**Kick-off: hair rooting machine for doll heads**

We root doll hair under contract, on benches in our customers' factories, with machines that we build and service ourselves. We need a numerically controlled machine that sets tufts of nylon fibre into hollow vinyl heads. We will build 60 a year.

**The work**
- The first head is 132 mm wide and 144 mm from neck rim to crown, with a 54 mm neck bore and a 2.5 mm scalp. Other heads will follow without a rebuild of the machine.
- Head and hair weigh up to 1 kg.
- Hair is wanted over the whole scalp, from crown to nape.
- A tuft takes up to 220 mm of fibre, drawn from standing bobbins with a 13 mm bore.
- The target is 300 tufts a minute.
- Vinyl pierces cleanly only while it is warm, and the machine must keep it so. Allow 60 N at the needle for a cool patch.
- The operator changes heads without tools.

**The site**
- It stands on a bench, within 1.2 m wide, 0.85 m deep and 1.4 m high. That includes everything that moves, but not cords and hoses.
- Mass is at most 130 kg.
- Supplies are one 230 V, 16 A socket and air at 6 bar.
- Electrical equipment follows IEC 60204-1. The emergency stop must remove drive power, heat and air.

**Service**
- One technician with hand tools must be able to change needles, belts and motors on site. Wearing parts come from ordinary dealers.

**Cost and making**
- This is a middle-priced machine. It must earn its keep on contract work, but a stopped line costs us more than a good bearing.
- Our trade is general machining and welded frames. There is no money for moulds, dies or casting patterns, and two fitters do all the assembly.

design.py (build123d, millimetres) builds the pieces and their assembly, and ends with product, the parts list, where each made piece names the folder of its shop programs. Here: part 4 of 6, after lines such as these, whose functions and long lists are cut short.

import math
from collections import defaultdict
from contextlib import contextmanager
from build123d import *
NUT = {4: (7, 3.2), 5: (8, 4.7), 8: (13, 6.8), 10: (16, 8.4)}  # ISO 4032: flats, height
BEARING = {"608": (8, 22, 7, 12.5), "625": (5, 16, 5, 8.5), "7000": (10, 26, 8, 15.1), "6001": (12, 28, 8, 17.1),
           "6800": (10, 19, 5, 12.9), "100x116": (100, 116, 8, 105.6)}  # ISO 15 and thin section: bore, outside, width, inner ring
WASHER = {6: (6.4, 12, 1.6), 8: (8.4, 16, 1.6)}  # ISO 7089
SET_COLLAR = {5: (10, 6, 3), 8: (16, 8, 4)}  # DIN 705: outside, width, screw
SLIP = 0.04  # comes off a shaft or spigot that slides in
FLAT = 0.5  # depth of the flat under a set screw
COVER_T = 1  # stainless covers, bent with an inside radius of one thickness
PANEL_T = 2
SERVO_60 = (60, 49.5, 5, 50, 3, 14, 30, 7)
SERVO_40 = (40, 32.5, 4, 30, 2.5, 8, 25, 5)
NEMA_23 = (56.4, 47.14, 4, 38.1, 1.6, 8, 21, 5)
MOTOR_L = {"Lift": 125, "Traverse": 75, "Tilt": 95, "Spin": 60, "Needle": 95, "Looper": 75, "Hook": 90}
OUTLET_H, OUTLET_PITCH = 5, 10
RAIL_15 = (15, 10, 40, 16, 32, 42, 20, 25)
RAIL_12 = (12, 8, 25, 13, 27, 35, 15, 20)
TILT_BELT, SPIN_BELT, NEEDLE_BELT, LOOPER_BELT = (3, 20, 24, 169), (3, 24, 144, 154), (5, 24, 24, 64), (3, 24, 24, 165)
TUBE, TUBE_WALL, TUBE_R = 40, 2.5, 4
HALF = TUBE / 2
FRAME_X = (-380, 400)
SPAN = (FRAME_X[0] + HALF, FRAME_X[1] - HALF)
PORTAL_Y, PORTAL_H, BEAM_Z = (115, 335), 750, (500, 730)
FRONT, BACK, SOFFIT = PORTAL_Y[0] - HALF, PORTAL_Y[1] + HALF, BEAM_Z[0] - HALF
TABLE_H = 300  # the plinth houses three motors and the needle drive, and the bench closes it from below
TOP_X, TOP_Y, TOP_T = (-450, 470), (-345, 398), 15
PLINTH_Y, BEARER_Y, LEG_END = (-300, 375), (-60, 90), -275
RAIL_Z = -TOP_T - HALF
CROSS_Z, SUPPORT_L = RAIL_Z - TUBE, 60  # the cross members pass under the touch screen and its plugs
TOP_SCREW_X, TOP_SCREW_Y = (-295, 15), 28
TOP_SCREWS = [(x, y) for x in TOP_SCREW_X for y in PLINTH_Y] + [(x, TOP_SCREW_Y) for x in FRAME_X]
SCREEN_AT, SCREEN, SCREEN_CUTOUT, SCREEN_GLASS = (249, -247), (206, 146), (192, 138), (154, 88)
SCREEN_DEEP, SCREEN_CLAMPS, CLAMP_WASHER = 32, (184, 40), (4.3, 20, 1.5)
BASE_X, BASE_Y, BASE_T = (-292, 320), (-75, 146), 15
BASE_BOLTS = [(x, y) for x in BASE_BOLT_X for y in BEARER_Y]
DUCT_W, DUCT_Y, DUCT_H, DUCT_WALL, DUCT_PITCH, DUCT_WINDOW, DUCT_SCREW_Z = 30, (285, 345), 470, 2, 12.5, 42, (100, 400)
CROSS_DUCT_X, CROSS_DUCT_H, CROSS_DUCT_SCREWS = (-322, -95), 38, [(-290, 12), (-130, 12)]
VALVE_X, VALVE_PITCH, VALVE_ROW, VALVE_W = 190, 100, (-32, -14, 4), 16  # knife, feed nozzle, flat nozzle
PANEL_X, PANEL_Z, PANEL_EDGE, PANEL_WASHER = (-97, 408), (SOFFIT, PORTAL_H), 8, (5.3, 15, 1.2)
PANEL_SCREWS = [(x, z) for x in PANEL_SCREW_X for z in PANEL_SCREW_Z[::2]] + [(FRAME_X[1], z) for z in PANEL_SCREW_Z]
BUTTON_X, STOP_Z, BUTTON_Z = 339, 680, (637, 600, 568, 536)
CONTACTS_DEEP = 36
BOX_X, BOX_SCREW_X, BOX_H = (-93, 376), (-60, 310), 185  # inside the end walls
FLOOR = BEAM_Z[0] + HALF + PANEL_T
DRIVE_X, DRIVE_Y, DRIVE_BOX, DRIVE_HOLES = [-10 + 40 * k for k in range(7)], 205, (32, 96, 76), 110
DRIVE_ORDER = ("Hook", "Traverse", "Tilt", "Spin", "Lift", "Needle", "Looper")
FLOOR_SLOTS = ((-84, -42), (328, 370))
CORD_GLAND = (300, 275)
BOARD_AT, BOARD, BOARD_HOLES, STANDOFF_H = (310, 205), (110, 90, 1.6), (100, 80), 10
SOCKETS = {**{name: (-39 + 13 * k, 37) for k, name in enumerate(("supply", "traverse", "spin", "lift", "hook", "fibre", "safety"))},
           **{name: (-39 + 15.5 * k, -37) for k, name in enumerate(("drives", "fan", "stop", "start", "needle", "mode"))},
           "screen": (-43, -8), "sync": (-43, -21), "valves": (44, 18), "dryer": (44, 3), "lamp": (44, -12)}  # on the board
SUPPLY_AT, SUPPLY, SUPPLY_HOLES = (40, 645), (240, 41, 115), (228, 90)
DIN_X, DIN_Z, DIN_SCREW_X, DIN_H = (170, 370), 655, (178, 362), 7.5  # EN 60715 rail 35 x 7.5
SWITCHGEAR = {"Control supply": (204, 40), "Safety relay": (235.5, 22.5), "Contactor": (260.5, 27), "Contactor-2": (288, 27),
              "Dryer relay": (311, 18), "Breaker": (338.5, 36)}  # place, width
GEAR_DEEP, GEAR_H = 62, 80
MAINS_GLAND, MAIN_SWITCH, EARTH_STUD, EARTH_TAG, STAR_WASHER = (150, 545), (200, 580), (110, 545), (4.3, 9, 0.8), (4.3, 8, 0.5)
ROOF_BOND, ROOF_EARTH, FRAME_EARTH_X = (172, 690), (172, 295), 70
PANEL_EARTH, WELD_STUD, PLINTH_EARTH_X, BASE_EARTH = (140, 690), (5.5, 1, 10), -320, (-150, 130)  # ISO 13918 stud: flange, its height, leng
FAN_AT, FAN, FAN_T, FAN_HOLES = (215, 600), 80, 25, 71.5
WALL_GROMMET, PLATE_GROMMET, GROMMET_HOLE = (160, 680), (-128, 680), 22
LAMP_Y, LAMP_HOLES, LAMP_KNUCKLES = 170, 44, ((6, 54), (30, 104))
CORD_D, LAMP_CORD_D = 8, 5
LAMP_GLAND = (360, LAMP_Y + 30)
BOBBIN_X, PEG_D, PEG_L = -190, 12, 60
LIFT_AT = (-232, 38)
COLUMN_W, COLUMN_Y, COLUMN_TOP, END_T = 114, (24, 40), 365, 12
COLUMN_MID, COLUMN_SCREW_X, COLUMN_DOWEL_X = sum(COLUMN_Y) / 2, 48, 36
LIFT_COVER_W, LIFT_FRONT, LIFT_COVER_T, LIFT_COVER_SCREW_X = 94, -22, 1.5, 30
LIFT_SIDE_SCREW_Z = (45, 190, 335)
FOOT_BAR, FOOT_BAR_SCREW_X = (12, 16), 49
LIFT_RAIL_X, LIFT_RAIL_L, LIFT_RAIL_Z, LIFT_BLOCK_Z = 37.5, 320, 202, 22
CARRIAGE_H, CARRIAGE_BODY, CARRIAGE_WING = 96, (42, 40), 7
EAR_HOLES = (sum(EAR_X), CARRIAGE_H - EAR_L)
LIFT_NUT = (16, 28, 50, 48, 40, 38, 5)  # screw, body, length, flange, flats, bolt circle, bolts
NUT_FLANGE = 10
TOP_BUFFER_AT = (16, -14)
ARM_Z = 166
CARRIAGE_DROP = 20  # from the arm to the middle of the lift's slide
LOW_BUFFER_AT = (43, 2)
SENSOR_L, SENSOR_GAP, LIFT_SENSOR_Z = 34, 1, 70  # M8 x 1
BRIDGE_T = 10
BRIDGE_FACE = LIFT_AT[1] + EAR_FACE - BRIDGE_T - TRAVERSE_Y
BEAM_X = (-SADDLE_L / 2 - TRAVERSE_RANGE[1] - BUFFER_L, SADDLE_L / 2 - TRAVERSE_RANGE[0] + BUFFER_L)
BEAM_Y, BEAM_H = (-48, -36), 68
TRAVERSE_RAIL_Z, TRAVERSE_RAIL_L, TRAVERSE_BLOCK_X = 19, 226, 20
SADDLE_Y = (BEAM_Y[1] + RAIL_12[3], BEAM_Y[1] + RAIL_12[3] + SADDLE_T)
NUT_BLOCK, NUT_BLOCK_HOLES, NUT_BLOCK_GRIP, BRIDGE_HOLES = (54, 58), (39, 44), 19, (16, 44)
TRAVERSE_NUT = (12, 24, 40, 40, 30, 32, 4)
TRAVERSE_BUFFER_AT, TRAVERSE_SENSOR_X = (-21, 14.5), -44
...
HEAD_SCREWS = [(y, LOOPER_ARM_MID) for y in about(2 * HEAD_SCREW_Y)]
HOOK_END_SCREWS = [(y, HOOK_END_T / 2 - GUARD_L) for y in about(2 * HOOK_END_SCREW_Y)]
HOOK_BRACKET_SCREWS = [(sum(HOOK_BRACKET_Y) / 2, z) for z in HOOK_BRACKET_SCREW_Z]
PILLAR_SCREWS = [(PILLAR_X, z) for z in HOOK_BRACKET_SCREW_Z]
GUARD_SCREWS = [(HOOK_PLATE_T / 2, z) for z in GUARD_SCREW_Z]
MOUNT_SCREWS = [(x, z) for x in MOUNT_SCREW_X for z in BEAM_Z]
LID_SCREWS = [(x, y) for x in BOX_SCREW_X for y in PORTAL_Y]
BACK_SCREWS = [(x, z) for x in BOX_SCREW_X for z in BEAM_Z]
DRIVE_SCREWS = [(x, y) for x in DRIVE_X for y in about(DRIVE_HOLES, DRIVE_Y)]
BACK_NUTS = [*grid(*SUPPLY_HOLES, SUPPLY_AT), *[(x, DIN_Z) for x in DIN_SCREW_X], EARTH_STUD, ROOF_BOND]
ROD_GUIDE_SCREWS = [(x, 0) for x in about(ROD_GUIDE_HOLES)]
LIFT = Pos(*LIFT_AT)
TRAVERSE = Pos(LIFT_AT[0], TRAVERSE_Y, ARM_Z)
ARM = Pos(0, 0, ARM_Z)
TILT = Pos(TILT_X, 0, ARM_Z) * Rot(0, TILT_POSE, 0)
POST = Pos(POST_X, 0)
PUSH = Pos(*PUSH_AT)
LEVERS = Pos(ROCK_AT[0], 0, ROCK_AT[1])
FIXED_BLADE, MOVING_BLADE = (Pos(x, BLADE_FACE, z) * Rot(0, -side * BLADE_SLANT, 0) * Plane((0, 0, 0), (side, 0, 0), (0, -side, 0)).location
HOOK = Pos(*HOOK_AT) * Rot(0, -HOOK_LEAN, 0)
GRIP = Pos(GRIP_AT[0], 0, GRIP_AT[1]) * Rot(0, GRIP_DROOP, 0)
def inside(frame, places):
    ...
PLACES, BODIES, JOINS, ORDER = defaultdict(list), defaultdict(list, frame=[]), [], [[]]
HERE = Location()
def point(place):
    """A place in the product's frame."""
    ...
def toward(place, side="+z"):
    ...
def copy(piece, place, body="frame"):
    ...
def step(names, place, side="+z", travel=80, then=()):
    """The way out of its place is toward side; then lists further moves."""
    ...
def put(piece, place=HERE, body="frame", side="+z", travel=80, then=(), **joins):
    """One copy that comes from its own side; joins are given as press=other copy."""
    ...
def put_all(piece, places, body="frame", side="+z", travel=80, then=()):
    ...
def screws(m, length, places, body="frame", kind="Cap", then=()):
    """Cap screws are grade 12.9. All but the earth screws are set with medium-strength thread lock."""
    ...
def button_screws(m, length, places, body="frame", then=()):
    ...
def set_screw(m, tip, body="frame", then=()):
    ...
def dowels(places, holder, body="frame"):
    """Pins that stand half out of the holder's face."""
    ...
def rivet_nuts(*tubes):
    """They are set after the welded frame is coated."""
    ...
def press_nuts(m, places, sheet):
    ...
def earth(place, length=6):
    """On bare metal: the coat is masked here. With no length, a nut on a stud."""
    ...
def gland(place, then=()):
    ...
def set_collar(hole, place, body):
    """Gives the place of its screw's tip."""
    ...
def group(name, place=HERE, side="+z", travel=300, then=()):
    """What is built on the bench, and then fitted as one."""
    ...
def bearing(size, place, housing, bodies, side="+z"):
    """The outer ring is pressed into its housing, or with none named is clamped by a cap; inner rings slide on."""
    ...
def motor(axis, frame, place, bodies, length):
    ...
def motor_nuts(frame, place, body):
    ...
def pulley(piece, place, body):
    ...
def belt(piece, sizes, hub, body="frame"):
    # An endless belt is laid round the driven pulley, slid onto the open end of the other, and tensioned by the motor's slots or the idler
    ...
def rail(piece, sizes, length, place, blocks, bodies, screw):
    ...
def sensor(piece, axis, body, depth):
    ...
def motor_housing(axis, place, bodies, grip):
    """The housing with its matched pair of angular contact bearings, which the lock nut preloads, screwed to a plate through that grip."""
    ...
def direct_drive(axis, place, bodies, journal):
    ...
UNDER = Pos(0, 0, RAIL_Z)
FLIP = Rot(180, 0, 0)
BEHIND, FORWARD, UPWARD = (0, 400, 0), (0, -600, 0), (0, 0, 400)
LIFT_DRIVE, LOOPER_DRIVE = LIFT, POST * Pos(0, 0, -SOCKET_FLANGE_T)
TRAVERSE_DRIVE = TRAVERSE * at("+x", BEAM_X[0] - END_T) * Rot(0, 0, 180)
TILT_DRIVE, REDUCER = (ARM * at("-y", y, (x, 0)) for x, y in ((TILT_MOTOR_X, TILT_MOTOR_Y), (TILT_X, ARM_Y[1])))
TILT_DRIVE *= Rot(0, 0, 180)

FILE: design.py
SPIN_DRIVE = TILT * Pos(0, SPIN_MOTOR_Y, YOKE_SHELF) * Rot(0, 0, 90)
CRANK = at("+y", 0, (0, CRANK_Z))
NEEDLE_DRIVE = CRANK * Pos(NEEDLE_MOTOR_X, 0, NEEDLE_MOTOR_Y)
NEEDLE_PINS = on("-y", CRANK_FACE, (0, CRANK_Z - NEEDLE_THROW), (0, WRIST_Z))
HOOK_DRIVE = HOOK * at("+x", 0)
SLIDER = HOOK * Pos(0, 0, HOOK_THROW - HOOK_ROD_L)
HOOK_PINS = [HOOK * at("+x", HOOK_CRANK_X[1], (0, HOOK_THROW)), SLIDER * at("+x", HOOK_CRANK_X[1])]
ROCK = at("+y", 0, ROCK_AT)
WHEEL, ARM_SWITCH = POST * at("+x", 0, (0, WHEEL_Z)), POST * at("+y", POST_D / 2 - PLUNGER_DIP, (0, ARM_SWITCH_Z))
SPRING_SEATS = {"blades": ROCK * Pos(0, 0, KNIFE_LEVER_Y[1]), "return": Pos(*SPRING_BOLT_AT, LEDGE_Z + TAIL_LEVER_H),
                "presser": Pos(PRESSER_X, 0, PRESSER_BUSH_Z[1] - PRESSER_SPRING[4])}
DRYER = Pos(*DRYER_AT)
VALVES = Pos(VALVE_X, BEARER_Y[1] + HALF, RAIL_Z)
EARTHS = {"mains": at("-y", BACK, EARTH_STUD), "frame": at("+z", FLOOR, (FRAME_EARTH_X, PORTAL_Y[1])), "back": at("-y", BACK, ROOF_BOND), "roof": at("-z", PORTAL_H, ROOF_EARTH),
          "front": at("+y", FRONT + WELD_STUD[1], PANEL_EARTH), "plinth": at("+y", BEARER_Y[1] + HALF, (PLINTH_EARTH_X, RAIL_Z)), "base": at("-z", 0, BASE_EARTH)}
EYELETS = [HOOK * Pos(HOOK_EYE[0], y, -GUARD_L) * Rot(0, 0, turn) for y, turn in zip(about(EYELET_PITCH, HOOK_EYE[1]), (90, 0))]
FEED = Pos(*FEED_AT, LOOPER_ARM_Z[1])
SENSORS = {"lift": LIFT * at("+y", CARRIAGE_BODY[1] / 2 + SENSOR_GAP, (0, LIFT_SENSOR_Z)),
           "traverse": TRAVERSE * at("-y", SADDLE_Y[0] - SENSOR_GAP, (TRAVERSE_SENSOR_X, 0)),
           "spin": TILT * at("-z", NECK_BEARING_Z[0] - RETAINER_T - SENSOR_GAP, SPIN_SENSOR_AT),
           "needle": at("+y", CROSSHEAD_Y[1] + SENSOR_GAP, NEEDLE_SENSOR_AT),
           "hook": HOOK * at("-x", HOOK_CRANK_X[0] - SENSOR_GAP, HOOK_SENSOR_AT)}


def build_plinth():
    corners = [Pos(FRAME_X[i], PLINTH_Y[k]) * Rot(0, 0, turn) for i, k, turn in ((0, 0, 0), (1, 0, 90), (0, 1, 270), (1, 1, 180))]
    legs = put_all("Plinth leg", corners)
    for corner, leg in zip(corners, legs):  # MIG welds throughout the frame
        put("Tube plug", corner * Pos(0, 0, LEG_END), side="-z", weld=leg)
    sides = [put("Side member", UNDER * Pos(x, 0), weld=legs[k::2]) for k, x in enumerate(FRAME_X)]
    for k, y in enumerate(PLINTH_Y):
        member = put("Cross member", Pos(0, y, CROSS_Z), weld=legs[2 * k:2 * k + 2])
        for x in TOP_SCREW_X:
            put("Table support", UNDER * Pos(x, y), weld=member)
    for piece, y in zip(("Front bearer", "Rear bearer"), BEARER_Y):
        put(piece, UNDER * Pos(0, y), weld=sides)
    for k, corner in enumerate(corners, 1):
        with group(f"foot {k}", corner, "-z", 40):
            put("Levelling foot", corner * Pos(0, 0, -TABLE_H))
            put("Nut M10", corner * Pos(0, 0, LEG_END - NUT[10][1]))
    rivet_nuts("Plinth leg", "Side member", "Table support", "Rear bearer")
    earth(EARTHS["plinth"], 12)
    put("Valve block", VALVES, side="+y")
    button_screws(4, 16, inside(VALVES, on("+y", 4, *[(x, 0) for x in about(VALVE_PITCH)])))
    put("Table top")
    put_all("Washer M6", on("+z", 0, *TOP_SCREWS))
    button_screws(6, 30, on("+z", WASHER[6][2], *TOP_SCREWS))

def build_lift():
    bodies, slide = ("frame", "lift screw"), LIFT * Pos(0, 0, ARM_Z - CARRIAGE_DROP)
    motor_housing("lift", LIFT_DRIVE, bodies, BASE_T - 6)
    put("Lift foot bar", LIFT)
    screws(4, 20, sunk(inside(LIFT, on("+z", BASE_T + FOOT_BAR[1], *FOOT_BAR_SCREWS)), 4))
    put("Long buffer", LIFT * Pos(*LOW_BUFFER_AT, BASE_T))
    with group("lift"):
        column = put("Lift column", LIFT)
        dowels(inside(LIFT, on("-z", BASE_T, *COLUMN_DOWELS)), column)
        dowels(inside(LIFT, on("+z", COLUMN_TOP, *COLUMN_DOWELS)), column)
        for x in about(2 * LIFT_RAIL_X):
            rail("Lift", RAIL_15, LIFT_RAIL_L, LIFT * at("-y", COLUMN_Y[0], (x, LIFT_RAIL_Z)) * Rot(0, 0, 90), about(2 * LIFT_BLOCK_Z, slide.position.Z - LIFT_RAIL_Z), ("frame", "lift"), 12)
        put("Lift slide", slide, "lift", "-y")
        screws(3, 10, inside(slide, on("-y", WING_Y[0], *LIFT_BLOCK_SCREWS)), "lift")
        nut = slide * Pos(0, 0, -CARRIAGE_H / 2)
        step([copy("Lift screw", LIFT_DRIVE, bodies[1]), copy("Lift ball nut", nut, "lift")], LIFT, "-z", 400)
        screws(5, 20, inside(nut, on("-z", -NUT_FLANGE, *circle(LIFT_NUT[5], 4, 45))), "lift")
        plate = put("Lift top plate", LIFT)
        screws(5, 16, sunk(inside(LIFT, on("+z", COLUMN_TOP + END_T, *COLUMN_SCREWS)), 5))
        put("Buffer", LIFT * at("-z", COLUMN_TOP, TOP_BUFFER_AT), travel=12)
        bearing("608", LIFT * Pos(0, 0, COLUMN_TOP), plate, bodies)
        put("Dust cap", LIFT * Pos(0, 0, COLUMN_TOP + END_T), press=plate)
        sensor("Home sensor", "lift", "frame", COLUMN_Y[1] - CARRIAGE_BODY[1] / 2 - SENSOR_GAP)
    screws(8, 20, sunk(inside(LIFT, on("-z", 0, *COLUMN_SCREWS)), 8))
    put("Lift cover", LIFT * Pos(0, LIFT_FRONT), side="-y")
    button_screws(3, 6, inside(LIFT, on("-y", LIFT_FRONT - LIFT_COVER_T, *LIFT_COVER_SCREWS[0], *LIFT_COVER_SCREWS[1])))
    for side, x, face in (("-x", -COLUMN_W / 2 - COVER_T, 0), ("+x", COLUMN_W / 2, COVER_T)):
        put("Lift side cover", LIFT * Pos(x, 0), side=side)
        button_screws(3, 6, inside(LIFT, on(side, x + face, *[(COLUMN_MID, z) for z in LIFT_SIDE_SCREW_Z])))


def build_base():
    with group("base"):
        dowels(inside(POST, on("-z", 0, SOCKET_DOWEL)), put("Base plate"))
        build_lift()
        put("Post socket", POST, side="-z", travel=120)
        motor_housing("looper", LOOPER_DRIVE, ("frame", "looper shaft"), BASE_T - 6 + SOCKET_FLANGE_T)
        with group("knife cylinder", side="-z", travel=80):
            guide, cylinder = put("Rod guide", PUSH), PUSH * Pos(0, 0, -ROD_GUIDE_H)
            for z in (LOWER_BUSH_Z, -ROCK_BUSH[2]):
                put("Knife bush", PUSH * Pos(0, 0, z), press=guide)
            step([copy("Knife cylinder", cylinder), copy("Knife piston", cylinder, "push rod")], HERE, "-z")
            screws(4, 40, inside(PUSH, on("+z", -ROD_GUIDE_SINK, *grid(CYLINDER_HOLES, CYLINDER_HOLES))))
        screws(5, 20, sunk(inside(PUSH, on("+z", BASE_T, *ROD_GUIDE_SCREWS)), 5))
    screws(8, 75, sunk(on("+z", BASE_T, *BASE_BOLTS), 8))
    put_all("Washer M8", on("-z", RAIL_Z - HALF, *BASE_BOLTS), travel=30)
    put_all("Nut M8", on("-z", RAIL_Z - HALF - WASHER[8][2], *BASE_BOLTS), travel=30)
    earth(EARTHS["base"], 8)
    direct_drive("Lift", LIFT_DRIVE, ("frame", "lift screw"), "Lift screw-1")


def link(piece, pins, turn, bodies):
    """A connecting rod on two ball bearings; bodies are crank, slider and rod."""
    seats = [pin * Pos(0, 0, shims * SHIM_T) for pin, shims in zip(pins, LINK_SHIMS)]
    for pin, shims, body in zip(pins, LINK_SHIMS, bodies):
        for k in range(shims):
            put("Shim ring", pin * Pos(0, 0, k * SHIM_T), body, travel=10)
    with group(piece.lower(), pins[0], travel=12):
        rod = put(piece, seats[0] * Rot(0, 0, turn), bodies[2])
        for seat, body, side in zip(seats, bodies, ("-z", "+z")):
            bearing("625", seat, rod, (bodies[2], body), side)
    for seat, length, body in zip(seats, LINK_SCREW_L, bodies):
        screws(5, length, [seat * Pos(0, 0, BEARING["625"][2])], body)


def build_needle_drive():
    with group("needle drive", side="-z", travel=140):
        bracket = put("Needle bracket")
        dowels(on("+z", 0, *BRACKET_DOWELS), bracket)
        rail("Needle", RAIL_12, NEEDLE_RAIL_L, at("-y", NEEDLE_RAIL_Y, (0, NEEDLE_RAIL_Z)) * Rot(0, 0, 90), [-NEEDLE_THROW], ("frame", "needle bar"), 10)
        for y in (BRACKET_Y[0] + BEARING["6001"][2], BRACKET_Y[0]):
            bearing("6001", CRANK * Pos(0, 0, y), bracket, ("frame", "needle crank"), "-z")
        button_screws(4, 8, on("-y", BRACKET_Y[0], *CRANK_KEEPERS))
        put("Crankshaft", CRANK * Pos(0, 0, CRANK_FACE), "needle crank", "-z")
        put("Crank spacer", CRANK * Pos(0, 0, BRACKET_Y[1] - CRANK_LIP), "needle crank")
        hub = CRANK * Pos(0, 0, BRACKET_Y[1] + SPACER_T)
        pulley("Crank pulley", hub, "needle crank")
        motor_nuts(SERVO_60, NEEDLE_DRIVE, "frame")
        motor("Needle", SERVO_60, NEEDLE_DRIVE, ("frame", "needle rotor"), 16)
        pulley("Needle motor pulley", hub * Pos(NEEDLE_MOTOR_X, 0), "needle rotor")
        belt("Needle belt", NEEDLE_BELT, hub)
        put("Crosshead", Pos(0, 0, WRIST_Z), "needle bar", "-y")
        screws(3, 12, sunk(on("-y", CROSSHEAD_Y[0], *grid(RAIL_12[7], RAIL_12[6], (0, WRIST_Z + CROSSHEAD_BLOCK))), 3), "needle bar")
        sensor("Home sensor", "needle", "frame", BRACKET_Y[1] - CROSSHEAD_Y[1] - SENSOR_GAP)
        link("Needle rod", NEEDLE_PINS, 90, ("needle crank", "needle bar", "needle rod"))
    screws(6, 20, sunk(on("+z", BASE_T, *BRACKET_SCREWS), 6))
    with group("needle post"):
        post = put("Needle post", press=put("Needle flange"))
        put("Needle bar bush", Pos(0, 0, BAR_BUSH_Z), press=post)
    screws(4, 10, sunk(on("+z", BASE_T + FLANGE_T, *FLANGE_SCREWS), 4))
    put("Needle bar", body="needle bar", travel=350)
    set_screw(4, at("-x", FLAT - BAR_D / 2, (0, WRIST_Z + BAR_SCREW)), "needle bar", then=[(-40, 0, 0), (0, 0, -400)])
    put("Hook needle", Pos(0, 0, BAR_TOP) * Rot(0, 0, -90), "needle bar")  # it is changed from above, with the cap off
    set_screw(2.5, at("-y", -NEEDLE_FLAT, (0, NEEDLE_SCREW_Z)), "needle bar")
    put("Needle cap", Pos(0, 0, NEEDLE_POST_TOP))


def build_traverse():
    bodies = ("traverse", "traverse screw")
    with group("traverse", side="-y"):
        beam = put("Traverse beam", TRAVERSE, "traverse")
        for z in about(2 * TRAVERSE_RAIL_Z):
            rail("Traverse", RAIL_12, TRAVERSE_RAIL_L, TRAVERSE * at("+y", BEAM_Y[1], (sum(BEAM_X) / 2, z)), about(2 * TRAVERSE_BLOCK_X, -sum(BEAM_X) / 2), ("traverse", "lift"), 10)
        put("Saddle", TRAVERSE, "lift", "+y")
        screws(3, 6, sunk(inside(TRAVERSE, on("+y", SADDLE_Y[1], *SADDLE_SCREWS)), 3), "lift")
        put("Nut housing", TRAVERSE, "lift", "+y")
        screws(5, 25, inside(TRAVERSE, on("+y", SADDLE_Y[1] + NUT_BLOCK_GRIP, *grid(*NUT_BLOCK_HOLES))), "lift")
        put("Bridge plate", TRAVERSE, "lift", "+y")
        screws(5, 12, sunk(inside(TRAVERSE, on("+y", BRIDGE_FACE + BRIDGE_T, *grid(*BRIDGE_HOLES))), 5), "lift")
        nut = TRAVERSE * at("-x", NUT_BLOCK[0] / 2) * Rot(0, 0, 90)
        step([copy("Traverse screw", TRAVERSE_DRIVE, bodies[1]), copy("Traverse ball nut", nut, "lift")], HERE, "+x", 320)
        screws(4, 16, inside(nut, on("-z", -NUT_FLANGE, *circle(TRAVERSE_NUT[5], 4, 45))), "lift")
        for piece, side, x in zip(("Traverse motor plate", "Traverse end plate"), ("-x", "+x"), BEAM_X):
            end = TRAVERSE * Pos(x, 0)
            dowels(inside(end, on(side, 0, *BEAM_DOWELS)), beam, "traverse")
            with group(piece.lower(), side=side, travel=80):
                plate = put(piece, end, "traverse")
                put("Buffer", end * at(side, 0, TRAVERSE_BUFFER_AT) * FLIP, "traverse", travel=10)
                if side == "-x":
                    motor_housing("traverse", TRAVERSE_DRIVE, bodies, END_T)
            screws(4, 16, sunk(inside(end, on(side, END_T * way(side).X, *BEAM_SCREWS)), 4), "traverse")
        bearing("608", TRAVERSE * at("+x", BEAM_X[1] + 2), plate, bodies)
        direct_drive("Traverse", TRAVERSE_DRIVE, bodies, "Traverse screw-1")
        put("Traverse cover", TRAVERSE * at("+y", BEAM_Y[0] - COVER_T), "traverse", "-z")
        for side, z, row in zip(("-z", "+z"), about(BEAM_H + 2 * COVER_T), TRAVERSE_COVER_SCREWS):
            button_screws(3, 6, inside(TRAVERSE, on(side, z, *row)), "traverse")
        sensor("Home sensor", "traverse", "traverse", SADDLE_Y[0] - SENSOR_GAP - BEAM_Y[0])
    screws(4, 12, sunk(inside(TRAVERSE, on("-y", BRIDGE_FACE, *grid(*EAR_HOLES))), 4), "lift")


def build_tilt_arm():
    put("Arm root", ARM, "traverse", "-y")
    screws(5, 16, inside(ARM, on("-y", ROOT_Y - ROOT_BACK, *grid(*ROOT_HOLES, (ROOT_X, 0)))), "traverse")
    with group("tilt arm", side="-y"):
        put("Tilt arm", ARM, "traverse")
        motor_nuts(SERVO_40, TILT_DRIVE, "traverse")
        motor("Tilt", SERVO_40, TILT_DRIVE, ("traverse", "tilt rotor"), 12)
        step([copy("Reducer housing", REDUCER, "traverse"), copy("Reducer input", REDUCER, "tilt input"),
              copy("Reducer output", REDUCER * Rot(0, 0, -TILT_POSE), "tilt")], REDUCER, "-z")
        screws(4, 16, sunk(inside(ARM, on("-y", ARM_Y[0], *circle(REDUCER_CIRCLE, 6, 0, (TILT_X, 0)))), 4), "traverse")
        hubs = inside(ARM, on("-y", ARM_Y[0] - 1, (TILT_MOTOR_X, 0), (TILT_X, 0)))
        pulley("Tilt motor pulley", hubs[0] * Rot(0, 0, 180), "tilt rotor")
        pulley("Reducer pulley", hubs[1], "tilt input")
        belt("Tilt belt", TILT_BELT, hubs[0], "traverse")
        axis = ARM * Pos(TILT_X, 0)
        put("Tilt stop", axis, "traverse", "+y")
        screws(5, 30, inside(axis, on("+y", ARM_Y[1] + TILT_STOP_T, *TILT_STOP_SCREWS)), "traverse")
        put("Tilt buffer", axis * at("+y", ARM_Y[1] + TILT_STOP_T, TILT_STOP_AT), "traverse")
    screws(5, 25, inside(ARM, on("-y", ARM_Y[0], *grid(*ROOT_TIE_HOLES, (ROOT_X, 0)))), "traverse")
    put("Root cover", ARM * Pos(ROOT_X, 0, ARM_H / 2 + COVER_T) * Rot(0, 180, 0), "traverse", "-z")
    for side, x in zip(("-x", "+x"), about(ROOT_W + 2 * COVER_T, ROOT_X)):
        button_screws(3, 6, inside(ARM, on(side, x, *[(y, 0) for y in ROOT_COVER_SCREW_Y])), "traverse")
    put("Arm cover", ARM * at("+y", ARM_COVER_Y), "traverse", "-z")
    for side, places in ARM_COVER_SCREW_X.items():
        button_screws(3, 6, inside(ARM, on(side, way(side).Z * (ARM_H / 2 + COVER_T), *[(x, sum(ARM_Y) / 2) for x in places])), "traverse")


def build_yoke():
    put("Swing plate", TILT, "tilt", "+y", 40)
    screws(5, 12, sunk(inside(TILT, on("+y", SWING_Y[1], *circle(OUTPUT_CIRCLE, 6))), 5), "tilt", then=[(0, 20, 0), (0, 0, 300)])
    with group("yoke"):
        put("Yoke", TILT, "tilt")
        hub, (low, top) = SPIN_DRIVE * Pos(0, 0, NEMA_23[4] + 0.4), NECK_BEARING_Z
        with group("spin motor", SPIN_DRIVE, "-z", 80):
            step([copy("Spin motor", SPIN_DRIVE, "tilt"), copy("Spin motor shaft", SPIN_DRIVE, "spin rotor")], SPIN_DRIVE)
            pulley("Spin motor pulley", hub, "spin rotor")
        motor_nuts(NEMA_23, SPIN_DRIVE, "tilt")
        screws(4, 12, inside(SPIN_DRIVE, on("-z", -NEMA_23[7], *motor_holes(NEMA_23))), "tilt")
        with group("neck spindle", TILT, travel=80):
            put("Neck spindle", TILT, "spin")
            bearing("100x116", TILT * Pos(0, 0, low), None, ("spin", "tilt"), "-z")
            put("Neck pulley", TILT, "spin", "-z")
            put("Index ring", TILT * Pos(0, 0, low - RETAINER_T), "spin", "-z")
            button_screws(3, 16, inside(TILT, on("+z", NECK_FLANGE_Z[1] - NECK_SINK, *NECK_SCREWS)), "spin")
        put("Bearing retainer", TILT * Pos(0, 0, top), "tilt")
        button_screws(3, 8, inside(TILT, on("+z", top + RETAINER_T, *RETAINER_SCREWS)), "tilt")
        belt("Spin belt", SPIN_BELT, hub, "tilt")
        sensor("Home sensor", "spin", "tilt", low - RETAINER_T - SENSOR_GAP - YOKE_SHELF)
        put("Spin belt shroud", TILT, "tilt")
        for place in SHROUD_SCREWS:
            button_screws(3, 8, [TILT * place * Pos(0, 0, SHROUD_PAD[1])], "tilt")
        put("Neck adaptor", TILT, "spin")
        button_screws(3, 8, inside(TILT, on("+z", ADAPTOR_BRIM, *ADAPTOR_SCREWS)), "spin")
        clamp = TILT * Pos(0, 0, NECK_SEAT)
        put("Threaded insert", clamp * at("+y", CLAMP_LUG[1] / 2, (CLAMP_SCREW_X, CLAMP_T / 2)), "spin", travel=20, press=put("Neck clamp", clamp, "spin"))
        screws(3, 10, sunk([clamp * Pos(CLAMP_ANCHOR_X, 0, CLAMP_T)], 3), "spin")
        put("Thumb screw", clamp * at("-y", -CLAMP_LUG[1] / 2, (CLAMP_SCREW_X, CLAMP_T / 2)), "spin", travel=25)
    screws(5, 12, sunk(inside(TILT, on("-y", SWING_Y[0], *YOKE_SCREWS)), 5), "tilt")
    # In use the warm, soft head is pushed on last, by hand, with the looper arm swung back
    ORDER[-1].append({"put": [copy("Doll head", TILT, "spin"), copy("Doll hair", TILT, "spin")], "path": [[15 * v for v in toward(TILT)], [0, 0, 250]]})
    JOINS.append(["Neck clamp-1", "Doll head-1", "clamp"])


def build_knife():
    low, heads = LOOPER_ARM_Z[0], on("-z", 0, *BLADE_HOLES)
    put("Blade holder", body="arm", side="-z")
    screws(3, 12, on("-z", low - HOLDER_T, *HOLDER_SCREWS), "arm")
    put("Knife blade", FIXED_BLADE, "arm", "-z")
    button_screws(3, 8, inside(FIXED_BLADE, heads), "arm")
    housing = put("Rock housing", body="arm", side="+y")
    screws(4, 20, on("+y", ROCK_FOOT[1], *ROCK_BLOCK_SCREWS), "arm")
    (_, first, _), (_, second, end) = ROCK_LUGS
    put("Knife bush", ROCK * Pos(0, 0, first), "arm", "-z", 16, [UPWARD], press=housing)
    put("Knife bush", ROCK * Pos(0, 0, end - ROCK_BUSH[2]), "arm", press=housing)
    with group("moving knife", side="-z", travel=80):
        put("Knife lever", LEVERS, "knife")
        put("Knife blade", MOVING_BLADE, "knife", "-z")
        button_screws(3, 8, inside(MOVING_BLADE, heads), "knife")
    put("Washer M8", ROCK * Pos(0, 0, first - WASHER[8][2]), "arm", "-x")
    put("Knife spring", SPRING_SEATS["blades"], "knife", "-x")  # presses blade on blade
    tip = set_collar(ROCK_D, ROCK * Pos(0, 0, second - ROCK_FLOAT - SET_COLLAR[ROCK_D][1]), "knife")  # lets no fibre wedge them apart
    put("Rock shaft", ROCK, "knife", travel=130)
    put("Tail lever", LEVERS, "knife", "+y")
    for place in (tip, *inside(LEVERS, on("-x", FLAT - ROCK_D / 2, *[(sum(y) / 2, 0) for y in (KNIFE_LEVER_Y, TAIL_LEVER_Y)]))):
        set_screw(4, place, "knife")
    put("Rest button", at("-z", LEDGE_Z, PUSH_AT), "knife")
    put("Knife spring", SPRING_SEATS["return"], "arm")  # opens the knife
    put("Washer M6", SPRING_SEATS["return"] * Pos(0, 0, KNIFE_SPRING[4]), "arm")
    put("Spring bolt", Pos(*SPRING_BOLT_AT, LEDGE_Z), "arm")
    put("Feed nozzle", FEED, "arm")
    put("Feed tube", Pos(*FEED_AT) * Rot(0, 0, 90), "arm", "-z")
    set_screw(3, at("-x", FEED_AT[0] - FEED_TUBE[0] / 2, (FEED_AT[1], low + 5)), "arm")


def build_sewing_head():
    bar = Pos(PRESSER_X, 0)
    head = put("Sewing head", body="arm", side="-x")
    screws(4, 16, sunk(on("-x", HEAD_WEB, *HEAD_SCREWS), 4), "arm")
    put("Presser bush", bar * Pos(0, 0, PRESSER_BUSH_Z[0]), "arm", "-z", press=head)
    tip = set_collar(PRESSER_D, bar * Pos(0, 0, PRESSER_COLLAR_Z), "presser")  # sets the foot's lowest place, 1.7 over the cap
    put("Presser spring", SPRING_SEATS["presser"], "arm")
    put("Presser bush", bar * Pos(0, 0, PRESSER_BUSH_Z[1]), "arm", press=head)
    with group("presser", side="-z", travel=100):
        put("Presser bar", bar, "presser")
        put("Presser foot", body="presser", side="-z")
        button_screws(3, 8, on("-z", FOOT_Z[1] - FOOT_T, (PRESSER_X, 0)), "presser")
    set_screw(3, tip, "presser")
    put("Loop guide", Pos(0, GUIDE_Y, GUIDE_Z), "arm", "-x")
    set_screw(3, at("-y", GUIDE_Y - GUIDE_D / 2, (GUIDE_SCREW_X, GUIDE_Z)), "arm")


def build_idler():
    """Two ball bearings on the belt's back, pushed along a slot and locked."""
    foot, wide = Pos(*IDLER_AT, LOOPER_ARM_Z[1]), BEARING["625"][2]
    put("Idler spacer", foot, "arm")
    for k in range(2):
        bearing("625", foot * Pos(0, 0, IDLER_SPACER + k * wide), None, ("idler", "arm"))
    screws(5, 40, [foot * Pos(0, 0, IDLER_SPACER + 2 * wide)], "arm")
    put("Nut M5", at("-z", IDLER_NUT_Z, IDLER_AT) * Rot(0, 0, 90), "arm")


def build_looper_arm():
    (low, top), wide = LOOPER_ARM_Z, BEARING["6800"][2]
    upper, hub = Pos(0, 0, top - wide), Pos(0, 0, top + SPACER_T)
    put("Looper shaft", LOOPER_DRIVE, "looper shaft", travel=160)
    direct_drive("Looper", LOOPER_DRIVE, ("frame", "looper shaft"), "Looper shaft-1")
    with group("post", travel=420):
        collar = put("Post collar", POST, "arm", press=put("Post", POST, "arm"))
    bearing("6800", POST * upper, collar, ("arm", "looper shaft"))
    screws(*SWING_STOP, [POST * at("+y", SOCKET_D / 2, (0, SWING_STOP_Z))], kind="Set")
    step([copy("Arm switch", ARM_SWITCH), copy("Switch plunger", ARM_SWITCH, "plunger")], ARM_SWITCH)
    put("Sensor nut", POST * at("+y", SOCKET_D / 2, (0, ARM_SWITCH_Z)))
    put("Clamp boss", WHEEL * Pos(0, 0, SOCKET_FLAT))
    put("Hand wheel", WHEEL, "hand wheel")
    put("Push rod", PUSH, "push rod")
    with group("looper arm", travel=150):
        arm = put("Looper arm", body="arm")
        bearing("6800", Pos(0, 0, low + SPINDLE_LIP), arm, ("arm", "looper"))
        put("Spindle sleeve", Pos(0, 0, low + SPINDLE_LIP + wide), "looper")
        bearing("6800", upper, arm, ("arm", "looper"))
        button_screws(4, 8, on("+z", top, *SPINDLE_KEEPERS), "arm")
        put("Looper spindle", body="looper", side="-z", travel=140)
        put("Looper finger", Pos(*FINGER_AT, LOOPER_Z[0] + FINGER_SEAT - FINGER[1]), "looper", "-z", press=put("Looper", body="looper", side="-z"))
        screws(*LOOPER_SCREW, on("+y", (SPINDLE_NOSE - SLIP) / 2 + LOOPER_SCREW[1], (0, LOOPER_Z[1] - 5)), "looper", "Set")
        put("Spindle spacer", Pos(0, 0, top), "looper")
        pulley("Looper pulley", hub, "looper")
        build_knife()
        build_sewing_head()
        build_idler()
    JOINS.append([arm, collar, "clamp"])
    screws(4, 25, sunk(on("+y", LOOPER_ARM_W / 2, (PINCH_X, LOOPER_ARM_MID)), 4), "arm")
    put("Spindle spacer", POST * Pos(0, 0, top), "looper shaft")
    pulley("Looper shaft pulley", POST * hub, "looper shaft")
    belt("Looper belt", LOOPER_BELT, hub, "arm")
    put("Looper cover", Pos(0, 0, LOOPER_COVER_TOP) * FLIP, "arm", "-z")
    button_screws(3, 6, on("-y", -LOOPER_ARM_W / 2 - COVER_T, *LOOPER_COVER_SCREWS), "arm")


def build_portal():
    feet = [Pos(x, y) for y in PORTAL_Y for x in FRAME_X]
    with group("portal", travel=450):
        uprights = [put(piece, foot * Rot(0, 0, turn)) for piece, foot, turn in zip(("Left upright", "Right upright", "Rear upright", "Rear upright"), feet, (0, 0, 0, 180))]
        for foot, upright in zip(feet, uprights):
            put("Tube plug", foot, side="-z", weld=upright)
        for piece, k, z in (("Front low beam", 0, 0), ("Rear low beam", 1, 0), ("Front top beam", 0, 1), ("Rear top beam", 1, 1)):
            put(piece, Pos(0, PORTAL_Y[k], BEAM_Z[z]), weld=uprights[2 * k:2 * k + 2])
        for piece, k, z in (("Portal tie", 0, 0), ("Portal tie", 1, 0), ("Portal tie", 0, 1), ("Lamp tie", 1, 1)):
            put(piece, Pos(FRAME_X[k], 0, BEAM_Z[z]), weld=uprights[k::2])
        put("Portal tie", Pos(BOX_X[0] - 10, 0, BEAM_Z[1]), weld=["Front top beam-1", "Rear top beam-1"])
        for foot, upright in zip(feet, uprights):
            put("Tube cap", foot * Pos(0, 0, PORTAL_H), press=upright)
        rivet_nuts("Right upright", "Rear upright", "Lamp tie", "Front top beam", "Front low beam", "Rear top beam", "Rear low beam")
    screws(10, 30, [foot * at("-z", -TOP_T - TUBE_WALL) for foot in feet], then=[(0, 0, -60)])
    for x, turn, side in zip(SPAN, (0, 180), ("+x", "-x")):
        duct = Pos(x, sum(DUCT_Y) / 2) * Rot(0, 0, turn)
        channel = put("Wiring duct", duct, side="+x", travel=15, then=[BEHIND])
        button_screws(4, 12, on(side, x + way(side).X * DUCT_WALL, *[(PORTAL_Y[1], z) for z in DUCT_SCREW_Z]), then=[list(way(side) * 40), BEHIND])
        put("Duct lid", duct, side="+x", travel=15, then=[BEHIND], clamp=channel)  # the lid grips the fingers' lips, which are not drawn
    duct = Pos(0, PORTAL_Y[1] - HALF, BEAM_Z[0])
    put("Cross duct", duct, side="-y", travel=20, then=[(0, 0, -60), BEHIND])
    button_screws(4, 12, inside(duct, on("-y", -DUCT_WALL, *CROSS_DUCT_SCREWS)), then=[(0, -40, 0), UPWARD])
    stand = Pos(BOBBIN_X, PORTAL_Y[1], BEAM_Z[0] + HALF)
    put("Bobbin peg", stand, side="+y")
    screws(6, 12, [stand * at("-z", -TUBE_WALL)], then=[(0, 0, -TUBE), BEHIND])
    put("Bobbin", stand, travel=PEG_L + 5, then=[BEHIND], rests="Rear low beam-1")
    lamp = Pos(FRAME_X[1], LAMP_Y, PORTAL_H)
    put("Work lamp", lamp)
    button_screws(4, 16, inside(lamp, on("+z", 6, *[(0, y) for y in about(LAMP_HOLES)])))

def build_controls():
    floor, back = Pos(0, 0, FLOOR), Pos(0, BACK)
    with group("control box", travel=2.5, then=[BEHIND]):
        box = put("Control box", floor)
        fan = at("+x", BOX_X[0], FAN_AT)
        press_nuts(4, on("-z", FLOOR - PANEL_T, *DRIVE_SCREWS), box)
        press_nuts(3, on("-z", FLOOR - PANEL_T, *grid(*BOARD_HOLES, BOARD_AT)), box)
        press_nuts(4, inside(fan, on("-z", -PANEL_T, *grid(FAN_HOLES, FAN_HOLES))), box)
        put("Fan", fan)
        screws(4, 30, inside(fan, on("+z", FAN_T, *grid(FAN_HOLES, FAN_HOLES))))
        put("Grommet", at("-x", BOX_X[0] - PANEL_T, WALL_GROMMET), snap=box)
        for x in FLOOR_SLOTS:
            put("Slot grommet", floor * Pos(sum(x) / 2, DUCT_Y[0] + DUCT_W / 2), travel=20, snap=box)
    button_screws(4, 12, on("+z", FLOOR, *LID_SCREWS), then=[(0, 0, 100), BEHIND])
    earth(EARTHS["frame"], 16)
    gland(at("-z", FLOOR - PANEL_T, CORD_GLAND), [(0, 0, -30), BEHIND])
    for x, axis in zip(DRIVE_X, DRIVE_ORDER):
        put("Stepper drive" if axis in ("Spin", "Hook") else "Servo drive", floor * Pos(x, DRIVE_Y), travel=200)
    button_screws(4, 8, on("+z", FLOOR + 3, *DRIVE_SCREWS))
    put_all("Standoff", on("+z", FLOOR, *grid(*BOARD_HOLES, BOARD_AT)))
    put("Controller board", floor * Pos(*BOARD_AT, STANDOFF_H), travel=200)
    button_screws(3, 6, on("+z", FLOOR + STANDOFF_H + BOARD[2], *grid(*BOARD_HOLES, BOARD_AT)))
    with group("back panel", side="+y", travel=100):
        panel = put("Back panel", back)
        press_nuts(4, on("+y", BACK + PANEL_T, *BACK_NUTS), panel)
        put("Drive supply", back * Pos(SUPPLY_AT[0], 0, SUPPLY_AT[1]), side="-y")
        button_screws(4, 8, on("-y", BACK - 3, *grid(*SUPPLY_HOLES, SUPPLY_AT)))
        din = put("DIN rail", back * Pos(0, 0, DIN_Z), side="-y")
        button_screws(4, 8, on("-y", BACK - 1, *[(x, DIN_Z) for x in DIN_SCREW_X]))
        for piece, (x, _) in SWITCHGEAR.items():
            put(piece.partition("-")[0], back * Pos(x, 0, DIN_Z), side="-y", snap=din)
        gland(at("+y", BACK + PANEL_T, MAINS_GLAND))
        put("Main switch knob", at("+y", BACK + PANEL_T, MAIN_SWITCH))
        put("Main switch", at("+y", BACK + PANEL_T, MAIN_SWITCH), side="-z")
        earth(EARTHS["mains"])
        earth(EARTHS["back"])
    button_screws(4, 12, on("+y", BACK + PANEL_T, *BACK_SCREWS))
    with group("roof", travel=80):
        roof = put("Box roof", Pos(0, 0, PORTAL_H))
        put("Lamp cord grip", Pos(*LAMP_GLAND, PORTAL_H + PANEL_T), snap=roof)
        press_nuts(4, on("+z", PORTAL_H + PANEL_T, ROOF_EARTH), roof)
        earth(EARTHS["roof"])
    button_screws(4, 12, on("+z", PORTAL_H + PANEL_T, *LID_SCREWS))
    with group("front panel", side="-y", travel=100):
        put("Weld stud", at("+y", FRONT, PANEL_EARTH), weld=put("Front panel", at("-y", FRONT)))
        earth(EARTHS["front"], None)
        for piece, z in zip(("Emergency stop", "Stop button", "Start button", "Reset button", "Mode selector"), (STOP_Z, *BUTTON_Z)):
            place = at("-y", FRONT - PANEL_T, (BUTTON_X, z))
            put(piece, place)
            put("Emergency stop contacts" if z == STOP_Z else "Contact block", place, side="-z")
    put_all("Panel washer", on("-y", FRONT - PANEL_T, *PANEL_SCREWS))
    button_screws(5, 16, on("-y", FRONT - PANEL_T - PANEL_WASHER[2], *PANEL_SCREWS))
    JOINS.append([*step([copy("Touch screen", Pos(*SCREEN_AT)), copy("Screen glass", Pos(*SCREEN_AT))], HERE), "glue"])
    put_all("Clamp washer", on("-z", -TOP_T, *grid(*SCREEN_CLAMPS, SCREEN_AT)))
    button_screws(4, 8, on("-z", -TOP_T - CLAMP_WASHER[2], *grid(*SCREEN_CLAMPS, SCREEN_AT)))


def build_draw_hook():
    stage = Pos(STAGE_X, 0)
    plate = put("Mounting plate", side="-y")
    button_screws(6, 20, on("-y", FRONT - MOUNT_T + MOUNT_SINK, *MOUNT_SCREWS))
    put("Plate grommet", at("-y", FRONT - MOUNT_T, PLATE_GROMMET), snap=plate)
    put("Stage base", stage, side="-y")
    screws(6, 20, sunk(inside(stage, on("-y", RISER_Y[1], *STAGE_SCREWS)), 6))
    screws(6, 35, [stage * at("-z", RISER_Z - 35, (JACK_X, sum(RISER_Y) / 2))])
    put("Riser plate", stage, side="-y")
    screws(6, 25, inside(stage, on("-y", RISER_Y[0], *RISER_SCREWS)))
    put("Hook pillar", HOOK, side="-y")
    with group("draw hook", side="-y"):
        put("Hook plate", HOOK)
        put("Hook bracket", HOOK, side="-x")
        screws(6, 20, inside(HOOK, on("+x", HOOK_PLATE_T, *HOOK_BRACKET_SCREWS)))
        motor("Hook", NEMA_23, HOOK_DRIVE, ("frame", "hook crank"), 12)
        sensor("Home sensor", "hook", "frame", HOOK_CRANK_X[0] - SENSOR_GAP)
        rail("Hook", RAIL_12, HOOK_RAIL_L, HOOK * at("+x", HOOK_PLATE_T, (0, HOOK_RAIL_Z)) * Rot(0, 0, 90), [HOOK_THROW - HOOK_ROD_L - HOOK_RAIL_Z], ("frame", "hook"), 10)
        put("Hook slider", SLIDER, "hook", "+x")
        screws(3, 8, inside(SLIDER, on("+x", HOOK_CRANK_X[1] - SLIDER_SINK, *grid(RAIL_12[7], RAIL_12[6]))), "hook")
        put("Hook crank", HOOK, "hook crank", "+x")
        set_screw(4, HOOK * at("+y", NEMA_23[5] / 2 - FLAT, (HOOK_CRANK_X[0] + 6, 0)), "hook crank")
        link("Hook rod", HOOK_PINS, -90, ("hook crank", "hook", "hook rod"))
        end = put("Hook end plate", HOOK, side="+x")
        screws(4, 16, inside(HOOK, on("-x", 0, *HOOK_END_SCREWS)))
        put("Hook bush", HOOK * Pos(HOOK_X, 0, -GUARD_L), side="-z", press=end)
        put_all("Fibre guide", EYELETS, side="-z")
        put("Draw hook", SLIDER * Pos(HOOK_X, 0, HOOK_SEAT), "hook", "-z", 200)
        set_screw(4, SLIDER * at("-y", -HOOK_D / 2, (HOOK_X, HOOK_SEAT - 6)), "hook")
        with group("hook guard", HOOK, "+x", 80):
            put("Guard side", HOOK, side="+x", weld=put("Hook guard", HOOK))  # TIG corner seam
        for side, y in zip(("-y", "+y"), about(2 * (GUARD_R + COVER_T))):
            button_screws(4, 8, inside(HOOK, on(side, y, *GUARD_SCREWS)))
    screws(6, 70, sunk(inside(HOOK, on("-y", HOOK_BRACKET_Y[0], *PILLAR_SCREWS)), 6))


def hose_joints():
    """The middle of each ball joint along the hose."""
    path = Spline(*HOSE_PATH)
    joints = [path @ 0]
    for k in range(1, 1001):
        ahead = path @ (k / 1000) - joints[-1]
        if ahead.length >= HOSE_PITCH:
            joints.append(joints[-1] + ahead.normalized() * HOSE_PITCH)
    return joints


def nozzle_place():
    return Pos(hose_joints()[-1]) * Rot(0, 180 - NOZZLE_LEAN, 0)


def build_dryer_and_air():
    put("Fibre tensioner", Pos(TENSIONER_X, PORTAL_Y[0], SOFFIT), side="-y", travel=400)
    button_screws(4, 16, on("-z", SOFFIT - 3, *[(TENSIONER_X, PORTAL_Y[0] + y) for y in HOSE_SCREW_Y]))
    put("Dryer hanger", Pos(STUD_X, FRONT, SOFFIT) * Rot(0, 180, 0), travel=40)
    screws(5, 16, on("-z", SOFFIT - HANGER_T, *[(x, PORTAL_Y[0]) for x in about(HANGER_HOLES, STUD_X)]))
    put("Dryer stud", at("-y", FRONT, (STUD_X, STUD_Z)) * Rot(0, 0, -GRIP_DROOP))
    screws(8, 20, on("+y", FRONT + HANGER_T, (STUD_X, STUD_Z)))
    grip = DRYER * GRIP
    put("Dryer rod", grip * at("+x", -GRIP_T / 2, (0, DRYER_ROD_Z)))
    set_screw(6, at("-y", DRYER_AT[1] - DRYER_ROD_D / 2, (STUD_X, STUD_Z)))
    saddle = put("Dryer saddle", grip, side="-x", travel=30)
    set_screw(4, grip * at("-z", DRYER_ROD_Z - DRYER_ROD_D / 2))
    dryer = step([copy("Hair dryer", DRYER)], grip)[0]
    put("Dryer strap", grip, clamp=dryer)
    screws(4, 30, inside(grip, on("+z", GRIP_Z[1], *[(0, y) for y in about(2 * GRIP_SCREW_Y)])))
    mount = Pos(*HOSE_AT, SOFFIT)
    put("Hose mount", mount, side="-z", travel=40)
    screws(4, 25, on("-z", SOFFIT - HOSE_BLOCK[1], *[(HOSE_AT[0], PORTAL_Y[0] + y) for y in HOSE_SCREW_Y]))
    put("Push-in fitting", mount * at("-z", -HOSE_BLOCK[1]), travel=20)
    joints, nozzle = hose_joints(), nozzle_place()
    with group("air hose", travel=7, then=[(-12, -400, 0)]):
        last, seat = put("Hose nipple", mount), mount
        for piece, place in [*[("Hose segment", Plane(a, z_dir=b - a).location) for a, b in zip(joints, joints[1:])], ("Nozzle adaptor", nozzle)]:
            link_name = step([copy(piece, place)], seat, travel=12)[0]
            JOINS.append([link_name, last, "snap"])
            last, seat = link_name, place
        put("Nozzle tube", nozzle)
        put("Flat nozzle", nozzle * Pos(0, 0, NOZZLE_TUBE[1]))


# Cables, air tubes and the fibre
CABLES = []
BROWN, GREY, BLACK, WHITE, BLUE = "#6b4226 plastic", "#8f8a8c plastic", "black rubber", "#d8dde6 plastic", "#1d4fa8 plastic"


def lay(d, finish, *runs):
    """A cable along runs of (body, corner, corner, ...); from one run to the next it hangs free."""
    through = []
    for body, *corners in runs:
        corners = [Vector(corner) for corner in corners]
        legs = [b - a for a, b in zip(corners, corners[1:])]
        marks = [(corners[0], legs[0])]
        for corner, before, after in zip(corners[1:], legs, legs[1:]):
            lead = BEND_RATIO * d * math.tan(math.radians(before.get_angle(after) / 2))
            marks += [(corner - before.normalized() * lead, before), (corner + after.normalized() * lead, after)] if lead > 0.1 else [(corner, after)]
        through += [[body, point(Pos(mark)), [round(v, 4) for v in leg.normalized()]] for mark, leg in (*marks, (corners[-1], legs[-1]))]
    CABLES.append({"d": d, "finish": finish, "through": through})


def hang(*corners):
    """The corners cut off twice over, as a free cable rounds them."""
    corners = [Vector(corner) for corner in corners]
    for _ in range(2):
        cuts = [a + (b - a) * share for a, b in zip(corners, corners[1:]) for share in (0.25, 0.75)]
        corners = [corners[0], *cuts[1:-1], corners[-1]]
    return corners


def spot(place, x=0, y=0, z=0):
    return (place * Pos(x, y, z)).position


def outlet(axis, frame, place, core, lead=24):
    """The last straight into a motor; core 0 is power, core 1 the encoder."""
    return [spot(place, OUTLET_PITCH * (core - 0.5), frame[0] / 2 + OUTLET_H + out, 10 - MOTOR_L[axis]) for out in (lead, 0)]


def sensor_tail(place, lead=16):
    return [spot(place, z=SENSOR_L + 5 + out) for out in (lead, 0)]


def terminal(axis, z, y):
    """From a drive's terminals backward."""
    x = DRIVE_X[DRIVE_ORDER.index(axis)] - 5
    return [(x, DRIVE_Y + DRIVE_BOX[1] / 2 + 3, z), (x, y, z)]


def socket(name, z, y=None):
    """From a socket of the controller board upward, then along y."""
    x, row = (a + b for a, b in zip(BOARD_AT, SOCKETS[name]))
    return [(x, row, FLOOR + STANDOFF_H + BOARD[2]), (x, row, z)] + ([(x, y, z)] if y else [])


def clamp_of(name, side, lead, deep=30):
    """From the upper (1) or lower (-1) clamps of a module on the rail."""
    return [(SWITCHGEAR[name][0], BACK - deep, DIN_Z + side * (GEAR_H / 2 + out)) for out in (0, lead)]


def plug(body, seat, holder, join="snap", held=0):
    """An inline connector along the seat's x; gives the straights of the cable that goes in and of the one that goes on."""
    halves = step([copy(piece, seat * at("+x", 0), body) for piece in ("Inline plug", "Plug nuts")], seat, travel=10 if join == "snap" and held else 24,
                  then=[FORWARD if seat.position.Z < ARM_Z else UPWARD])
    JOINS.append([halves[held], holder, join])
    grip, clear = PLUG_L / 2 - PLUG_GRIP, PLUG_L / 2 + 12
    return [spot(seat, -clear), spot(seat, -grip)], [spot(seat, grip), spot(seat, clear)]


def bundle(body, foot, along, held, *more):
    """Connectors clipped to one another, the first in a clip that is screwed down."""
    out = [FORWARD if foot.position.Z < ARM_Z else UPWARD]
    clip, seat = put("Plug clip", foot, body, travel=5, then=out), foot * Pos(along, 0, CLIP_H)
    button_screws(3, 8, [foot * Pos(0, 0, CLIP_WALL)], body, then=[[18 * v for v in toward(foot)], *out])
    ends = [plug(body, seat, clip, held=held)]
    for piece, first, roll, second in more:
        twin = seat * Pos(first, 0) * Rot(roll, 0, 0)
        clip = put(piece, twin, body, travel=15, then=out, snap=f"Inline plug-{len(PLACES['Inline plug'])}")
        seat = twin * Pos(0, 0, CLIP_PITCH) * Rot(0, 0, CLIP_TURN[piece]) * Pos(second, 0)
        ends.append(plug(body, seat, clip))
    return ends


def left_way(layer, lane, z):
    """Through the box's floor, along the cross duct and down the left duct."""
    y, up = LANE_Y[lane], LAYER * layer
    drop, duct, across = FLOOR_SLOTS[0][1] - 8 - up, SPAN[0] + 22 - up, BEAM_Z[0] - 10 + up
    return [(drop, y, LOOM_Z + up), (drop, y, across), (duct, y, across), (duct, y, z)]


def right_way(layer, lane, z):
    """Through the box's floor and down the right duct."""
    return [(SPAN[1] - 24 + LAYER * layer, LANE_Y[lane], level) for level in (LOOM_Z + LAYER * (3 + layer), z)]


def wire_motors(arm_plugs, hook_plugs):
    for core in (0, 1):
        high, apart = LOOM_Z + LAYER * core, LAYER * core
        ends = outlet("Lift", SERVO_60, LIFT_DRIVE, core, 60)
        lay(CABLE_D, GREY, ("frame", *terminal("Lift", high, LANE_Y[3]), *left_way(core, 3, ends[0].Z), *ends))
        for lane, (axis, place) in enumerate((("Looper", LOOPER_DRIVE), ("Needle", NEEDLE_DRIVE))):
            ends = outlet(axis, SERVO_60, place, core, 50)
            lay(CABLE_D, GREY, ("frame", *terminal(axis, high + 3 * LAYER, LANE_Y[lane]), *right_way(core, lane, ends[0].Z), *ends))
        for lane, axis in enumerate(("Traverse", "Tilt", "Spin")):
            x, duct = TABLE_PLUG_X[lane], left_way(core, lane, 24 - LAYER * lane)
            into, onward = plug("frame", Pos(x, TABLE_PLUG_Y[core], PLUG_D / 2) * Rot(0, 0, -90), "Table top-1", "rests", 1)
            over = [(x, y, PLUG_D + CABLE_D) for y in about(PLUG_L - 40, TABLE_PLUG_Y[1 - core])[::-1]]  # past the other row of plugs
            lay(CABLE_D, GREY, ("frame", *terminal(axis, high, LANE_Y[lane]), *duct, Vector(duct[-1]) - (0, 40, 0), *over * core, *into))
            table = ["frame", *onward, *over * (1 - core)]
            if axis == "Traverse":
                ends = outlet(axis, SERVO_60, TRAVERSE_DRIVE, core)
                lay(CABLE_D, GREY, table + hang(table.pop(), (x, -90, 8), (x - 40, -150 - apart, 6), (x - 105, -120 - apart, 20)), ("traverse", ends[0] + (30, -20, -10), *ends))
                continue
            fan = Vector(4, -7, -5) * (core + 2 * lane - 2)  # the loop that follows lift and traverse
            table += hang(table.pop(), (x, -58, 16), *[Vector(corner) + fan for corner in TABLE_LOOP])
            rise = [Vector(-256, -150, 106) + fan, Vector(-238, -146, 124) + fan]
            if axis == "Tilt":
                lay(CABLE_D, GREY, table, ("traverse", rise[0], *outlet(axis, SERVO_40, TILT_DRIVE, 1 - core)))
                continue
            into, onward = arm_plugs[core]
            lay(CABLE_D, GREY, table, ("traverse", *rise, *into))
            turn = Vector(36, -150, 112) - Vector(0, 0, 12) * core  # the loop that follows the tilt
            ends = outlet(axis, NEMA_23, SPIN_DRIVE, core)
            lay(CABLE_D, GREY, ("traverse", *hang(onward[0], turn + (0, -26, 12), turn + (0, 22, -46), turn + (-66, 20, -38))),
                ("tilt", ends[0] + (24, -42 - apart, -6), ends[0] + (0, -42 - apart, 0), *ends))
        into, onward = hook_plugs[core]
        hole, ends = Vector(PLATE_GROMMET[0] + LAYER * (core - 0.5), WALL_GROMMET[0] - LAYER * (core - 0.5), PLATE_GROMMET[1]), outlet("Hook", NEMA_23, HOOK_DRIVE, core, 30)
        start = terminal("Hook", high + 4 * LAYER, DUCT_Y[0] - 7)
        lay(CABLE_D, BLACK, ("frame", *start, (start[1][0], start[1][1], hole.Z), (start[1][0], hole.Y, hole.Z), hole, (hole.X, into[0].Y - 14, hole.Z), *into))
        lay(5, WHITE, ("frame", *hang(onward[0], onward[1] + (onward[1] - onward[0]) * 0.6, (-142, 4 - apart, 846), (-158, -22 - apart, 780), (-168, -29 - apart, 730), ends[0] + (0, 0, 6), ends[1])))


def wire_signals(into, onward):
    high = LOOM_Z + 2 * LAYER
    lay(WIRE_D, BLACK, ("frame", *socket("lift", high, LANE_Y[2]), *left_way(2, 2, 32), (-345, 265, 36), (LIFT_AT[0], 170, 30), *sensor_tail(SENSORS["lift"])))
    table = [["frame", *socket(axis, high, LANE_Y[lane]), *left_way(2, lane, 34), (x, 250, 34), *hang((x, 0, 34), (x, -60, 28), (x - 4, -140, 36), (x + 6, -196, 38), (x + 38, -202, 62), (x + 50, -164, 84))]
             for lane, (axis, x) in enumerate((("traverse", -342), ("spin", -334)))]
    tail = sensor_tail(SENSORS["traverse"])
    lay(WIRE_D, GREY, table[0], ("traverse", tail[0] - (0, 0, 40), *tail))
    lay(WIRE_D, GREY, table[1], ("traverse", *hang((-262, -146, 112), (-240, -150, 134), (-190, -200, 118), into[0] + (into[0] - into[1]), into[1])))
    lay(WIRE_D, GREY, ("traverse", *hang(*onward, (-110, -50, 50), (-150, -90, 60), (-135, -110, 105))), ("tilt", spot(TILT, -56, -50, -70), spot(TILT, -56, 0, -78), *sensor_tail(SENSORS["spin"], 14)))
    tail, edge, drop = sensor_tail(SENSORS["hook"]), MOUNT_X[0] + 4, FLOOR_SLOTS[0][0] + 10
    lay(WIRE_D, GREY, ("frame", *socket("hook", high, LANE_Y[3]), (drop, LANE_Y[3], high), (drop, LANE_Y[3], SOFFIT - 6), (edge + 16, 150, SOFFIT - 6),
                       *hang((edge + 16, 110, SOFFIT - 8), (edge + 14, 96, 444), (edge - 6, 76, 450), (edge, 82, 500)),
                       *hang((edge, 82, 650), (edge, 70, 700), (-205, 2, 738), tail[0] + (tail[0] - tail[1]), tail[1])))
    over = LOOM_Z + 4 * LAYER
    lay(WIRE_D, GREY, ("frame", *socket("screen", over, LANE_Y[2]), *right_way(1, 2, -70), (SCREEN_AT[0] + 60, SCREEN_AT[1] + 40, -70), (SCREEN_AT[0] + 60, SCREEN_AT[1] + 40, -SCREEN_DEEP)))
    lay(WIRE_D, BLACK, ("frame", *socket("valves", over), *right_way(1, 3, -125), spot(VALVES, -6, 14, -90), spot(VALVES, -6, 14, -75)))
    tail = sensor_tail(SENSORS["needle"], 12)
    lay(WIRE_D, GREY, ("frame", *socket("needle", over - LAYER), *right_way(0, 2, -80), (tail[0].X + 30, 90, -80), tail[0] + (30, 0, -6), *tail))
    (x, y, z), *duct = right_way(0, 3, 30)
    lay(WIRE_D, BLACK, ("frame", *clamp_of("Safety relay", -1, DIN_Z - GEAR_H / 2 - z, BACK - y), (x, y, z), *duct, (x, 260, 30), (x - 30, 180, 6), (POST_X + 20, 170, 20),
                        (POST_X, 130, 20), *sensor_tail(ARM_SWITCH)))
    start, end = terminal("Needle", LOOM_Z + 6 * LAYER, DUCT_Y[0] - 10), (SWITCHGEAR["Safety relay"][0], BACK - GEAR_DEEP, DIN_Z - 15)
    lay(WIRE_D, BLACK, ("frame", *start, (end[0], start[1][1], end[2]), end))
    drop = FLOOR_SLOTS[1][0] + 15
    lay(WIRE_D, BLACK, ("frame", *socket("fibre", high, LANE_Y[0]), (drop, LANE_Y[2], high - 20), (drop, LANE_Y[2], 490), (drop - 8, 225, 490), (TENSIONER_X, 170, SOFFIT - 2), (TENSIONER_X, PORTAL_Y[0] + 15, SOFFIT - 2)))
    behind = FRONT - PANEL_T + CONTACTS_DEEP
    for name, z in zip(("stop", "start", "mode"), (*BUTTON_Z[:2], BUTTON_Z[3])):
        start = socket(name, max(z, 562))
        lay(LEAD_D, BLACK, ("frame", *start, *[(BUTTON_X, behind + 12, start[1][2])] * (z < 562), (BUTTON_X, behind + 12, z), (BUTTON_X, behind, z)))
    lay(WIRE_D, BLACK, ("frame", *socket("fan", FAN_AT[1] + 36), (BOX_X[0] + 60, FAN_AT[0] + 26, FAN_AT[1] + 36), (BOX_X[0] + FAN_T, FAN_AT[0] + 26, FAN_AT[1] + 36)))
    lay(LAMP_CORD_D, WHITE, ("frame", *socket("lamp", 600), (*LAMP_GLAND, 700), (*LAMP_GLAND, PORTAL_H + 20), (FRAME_X[1] - 11.5, LAMP_Y, PORTAL_H + 20)))
    for name, module in (("supply", "Control supply"), ("safety", "Safety relay"), ("dryer", "Dryer relay")):
        end = clamp_of(module, -1, 22, 42)
        lay(WIRE_D, BLACK, ("frame", *socket(name, end[1][2]), *end[::-1]))
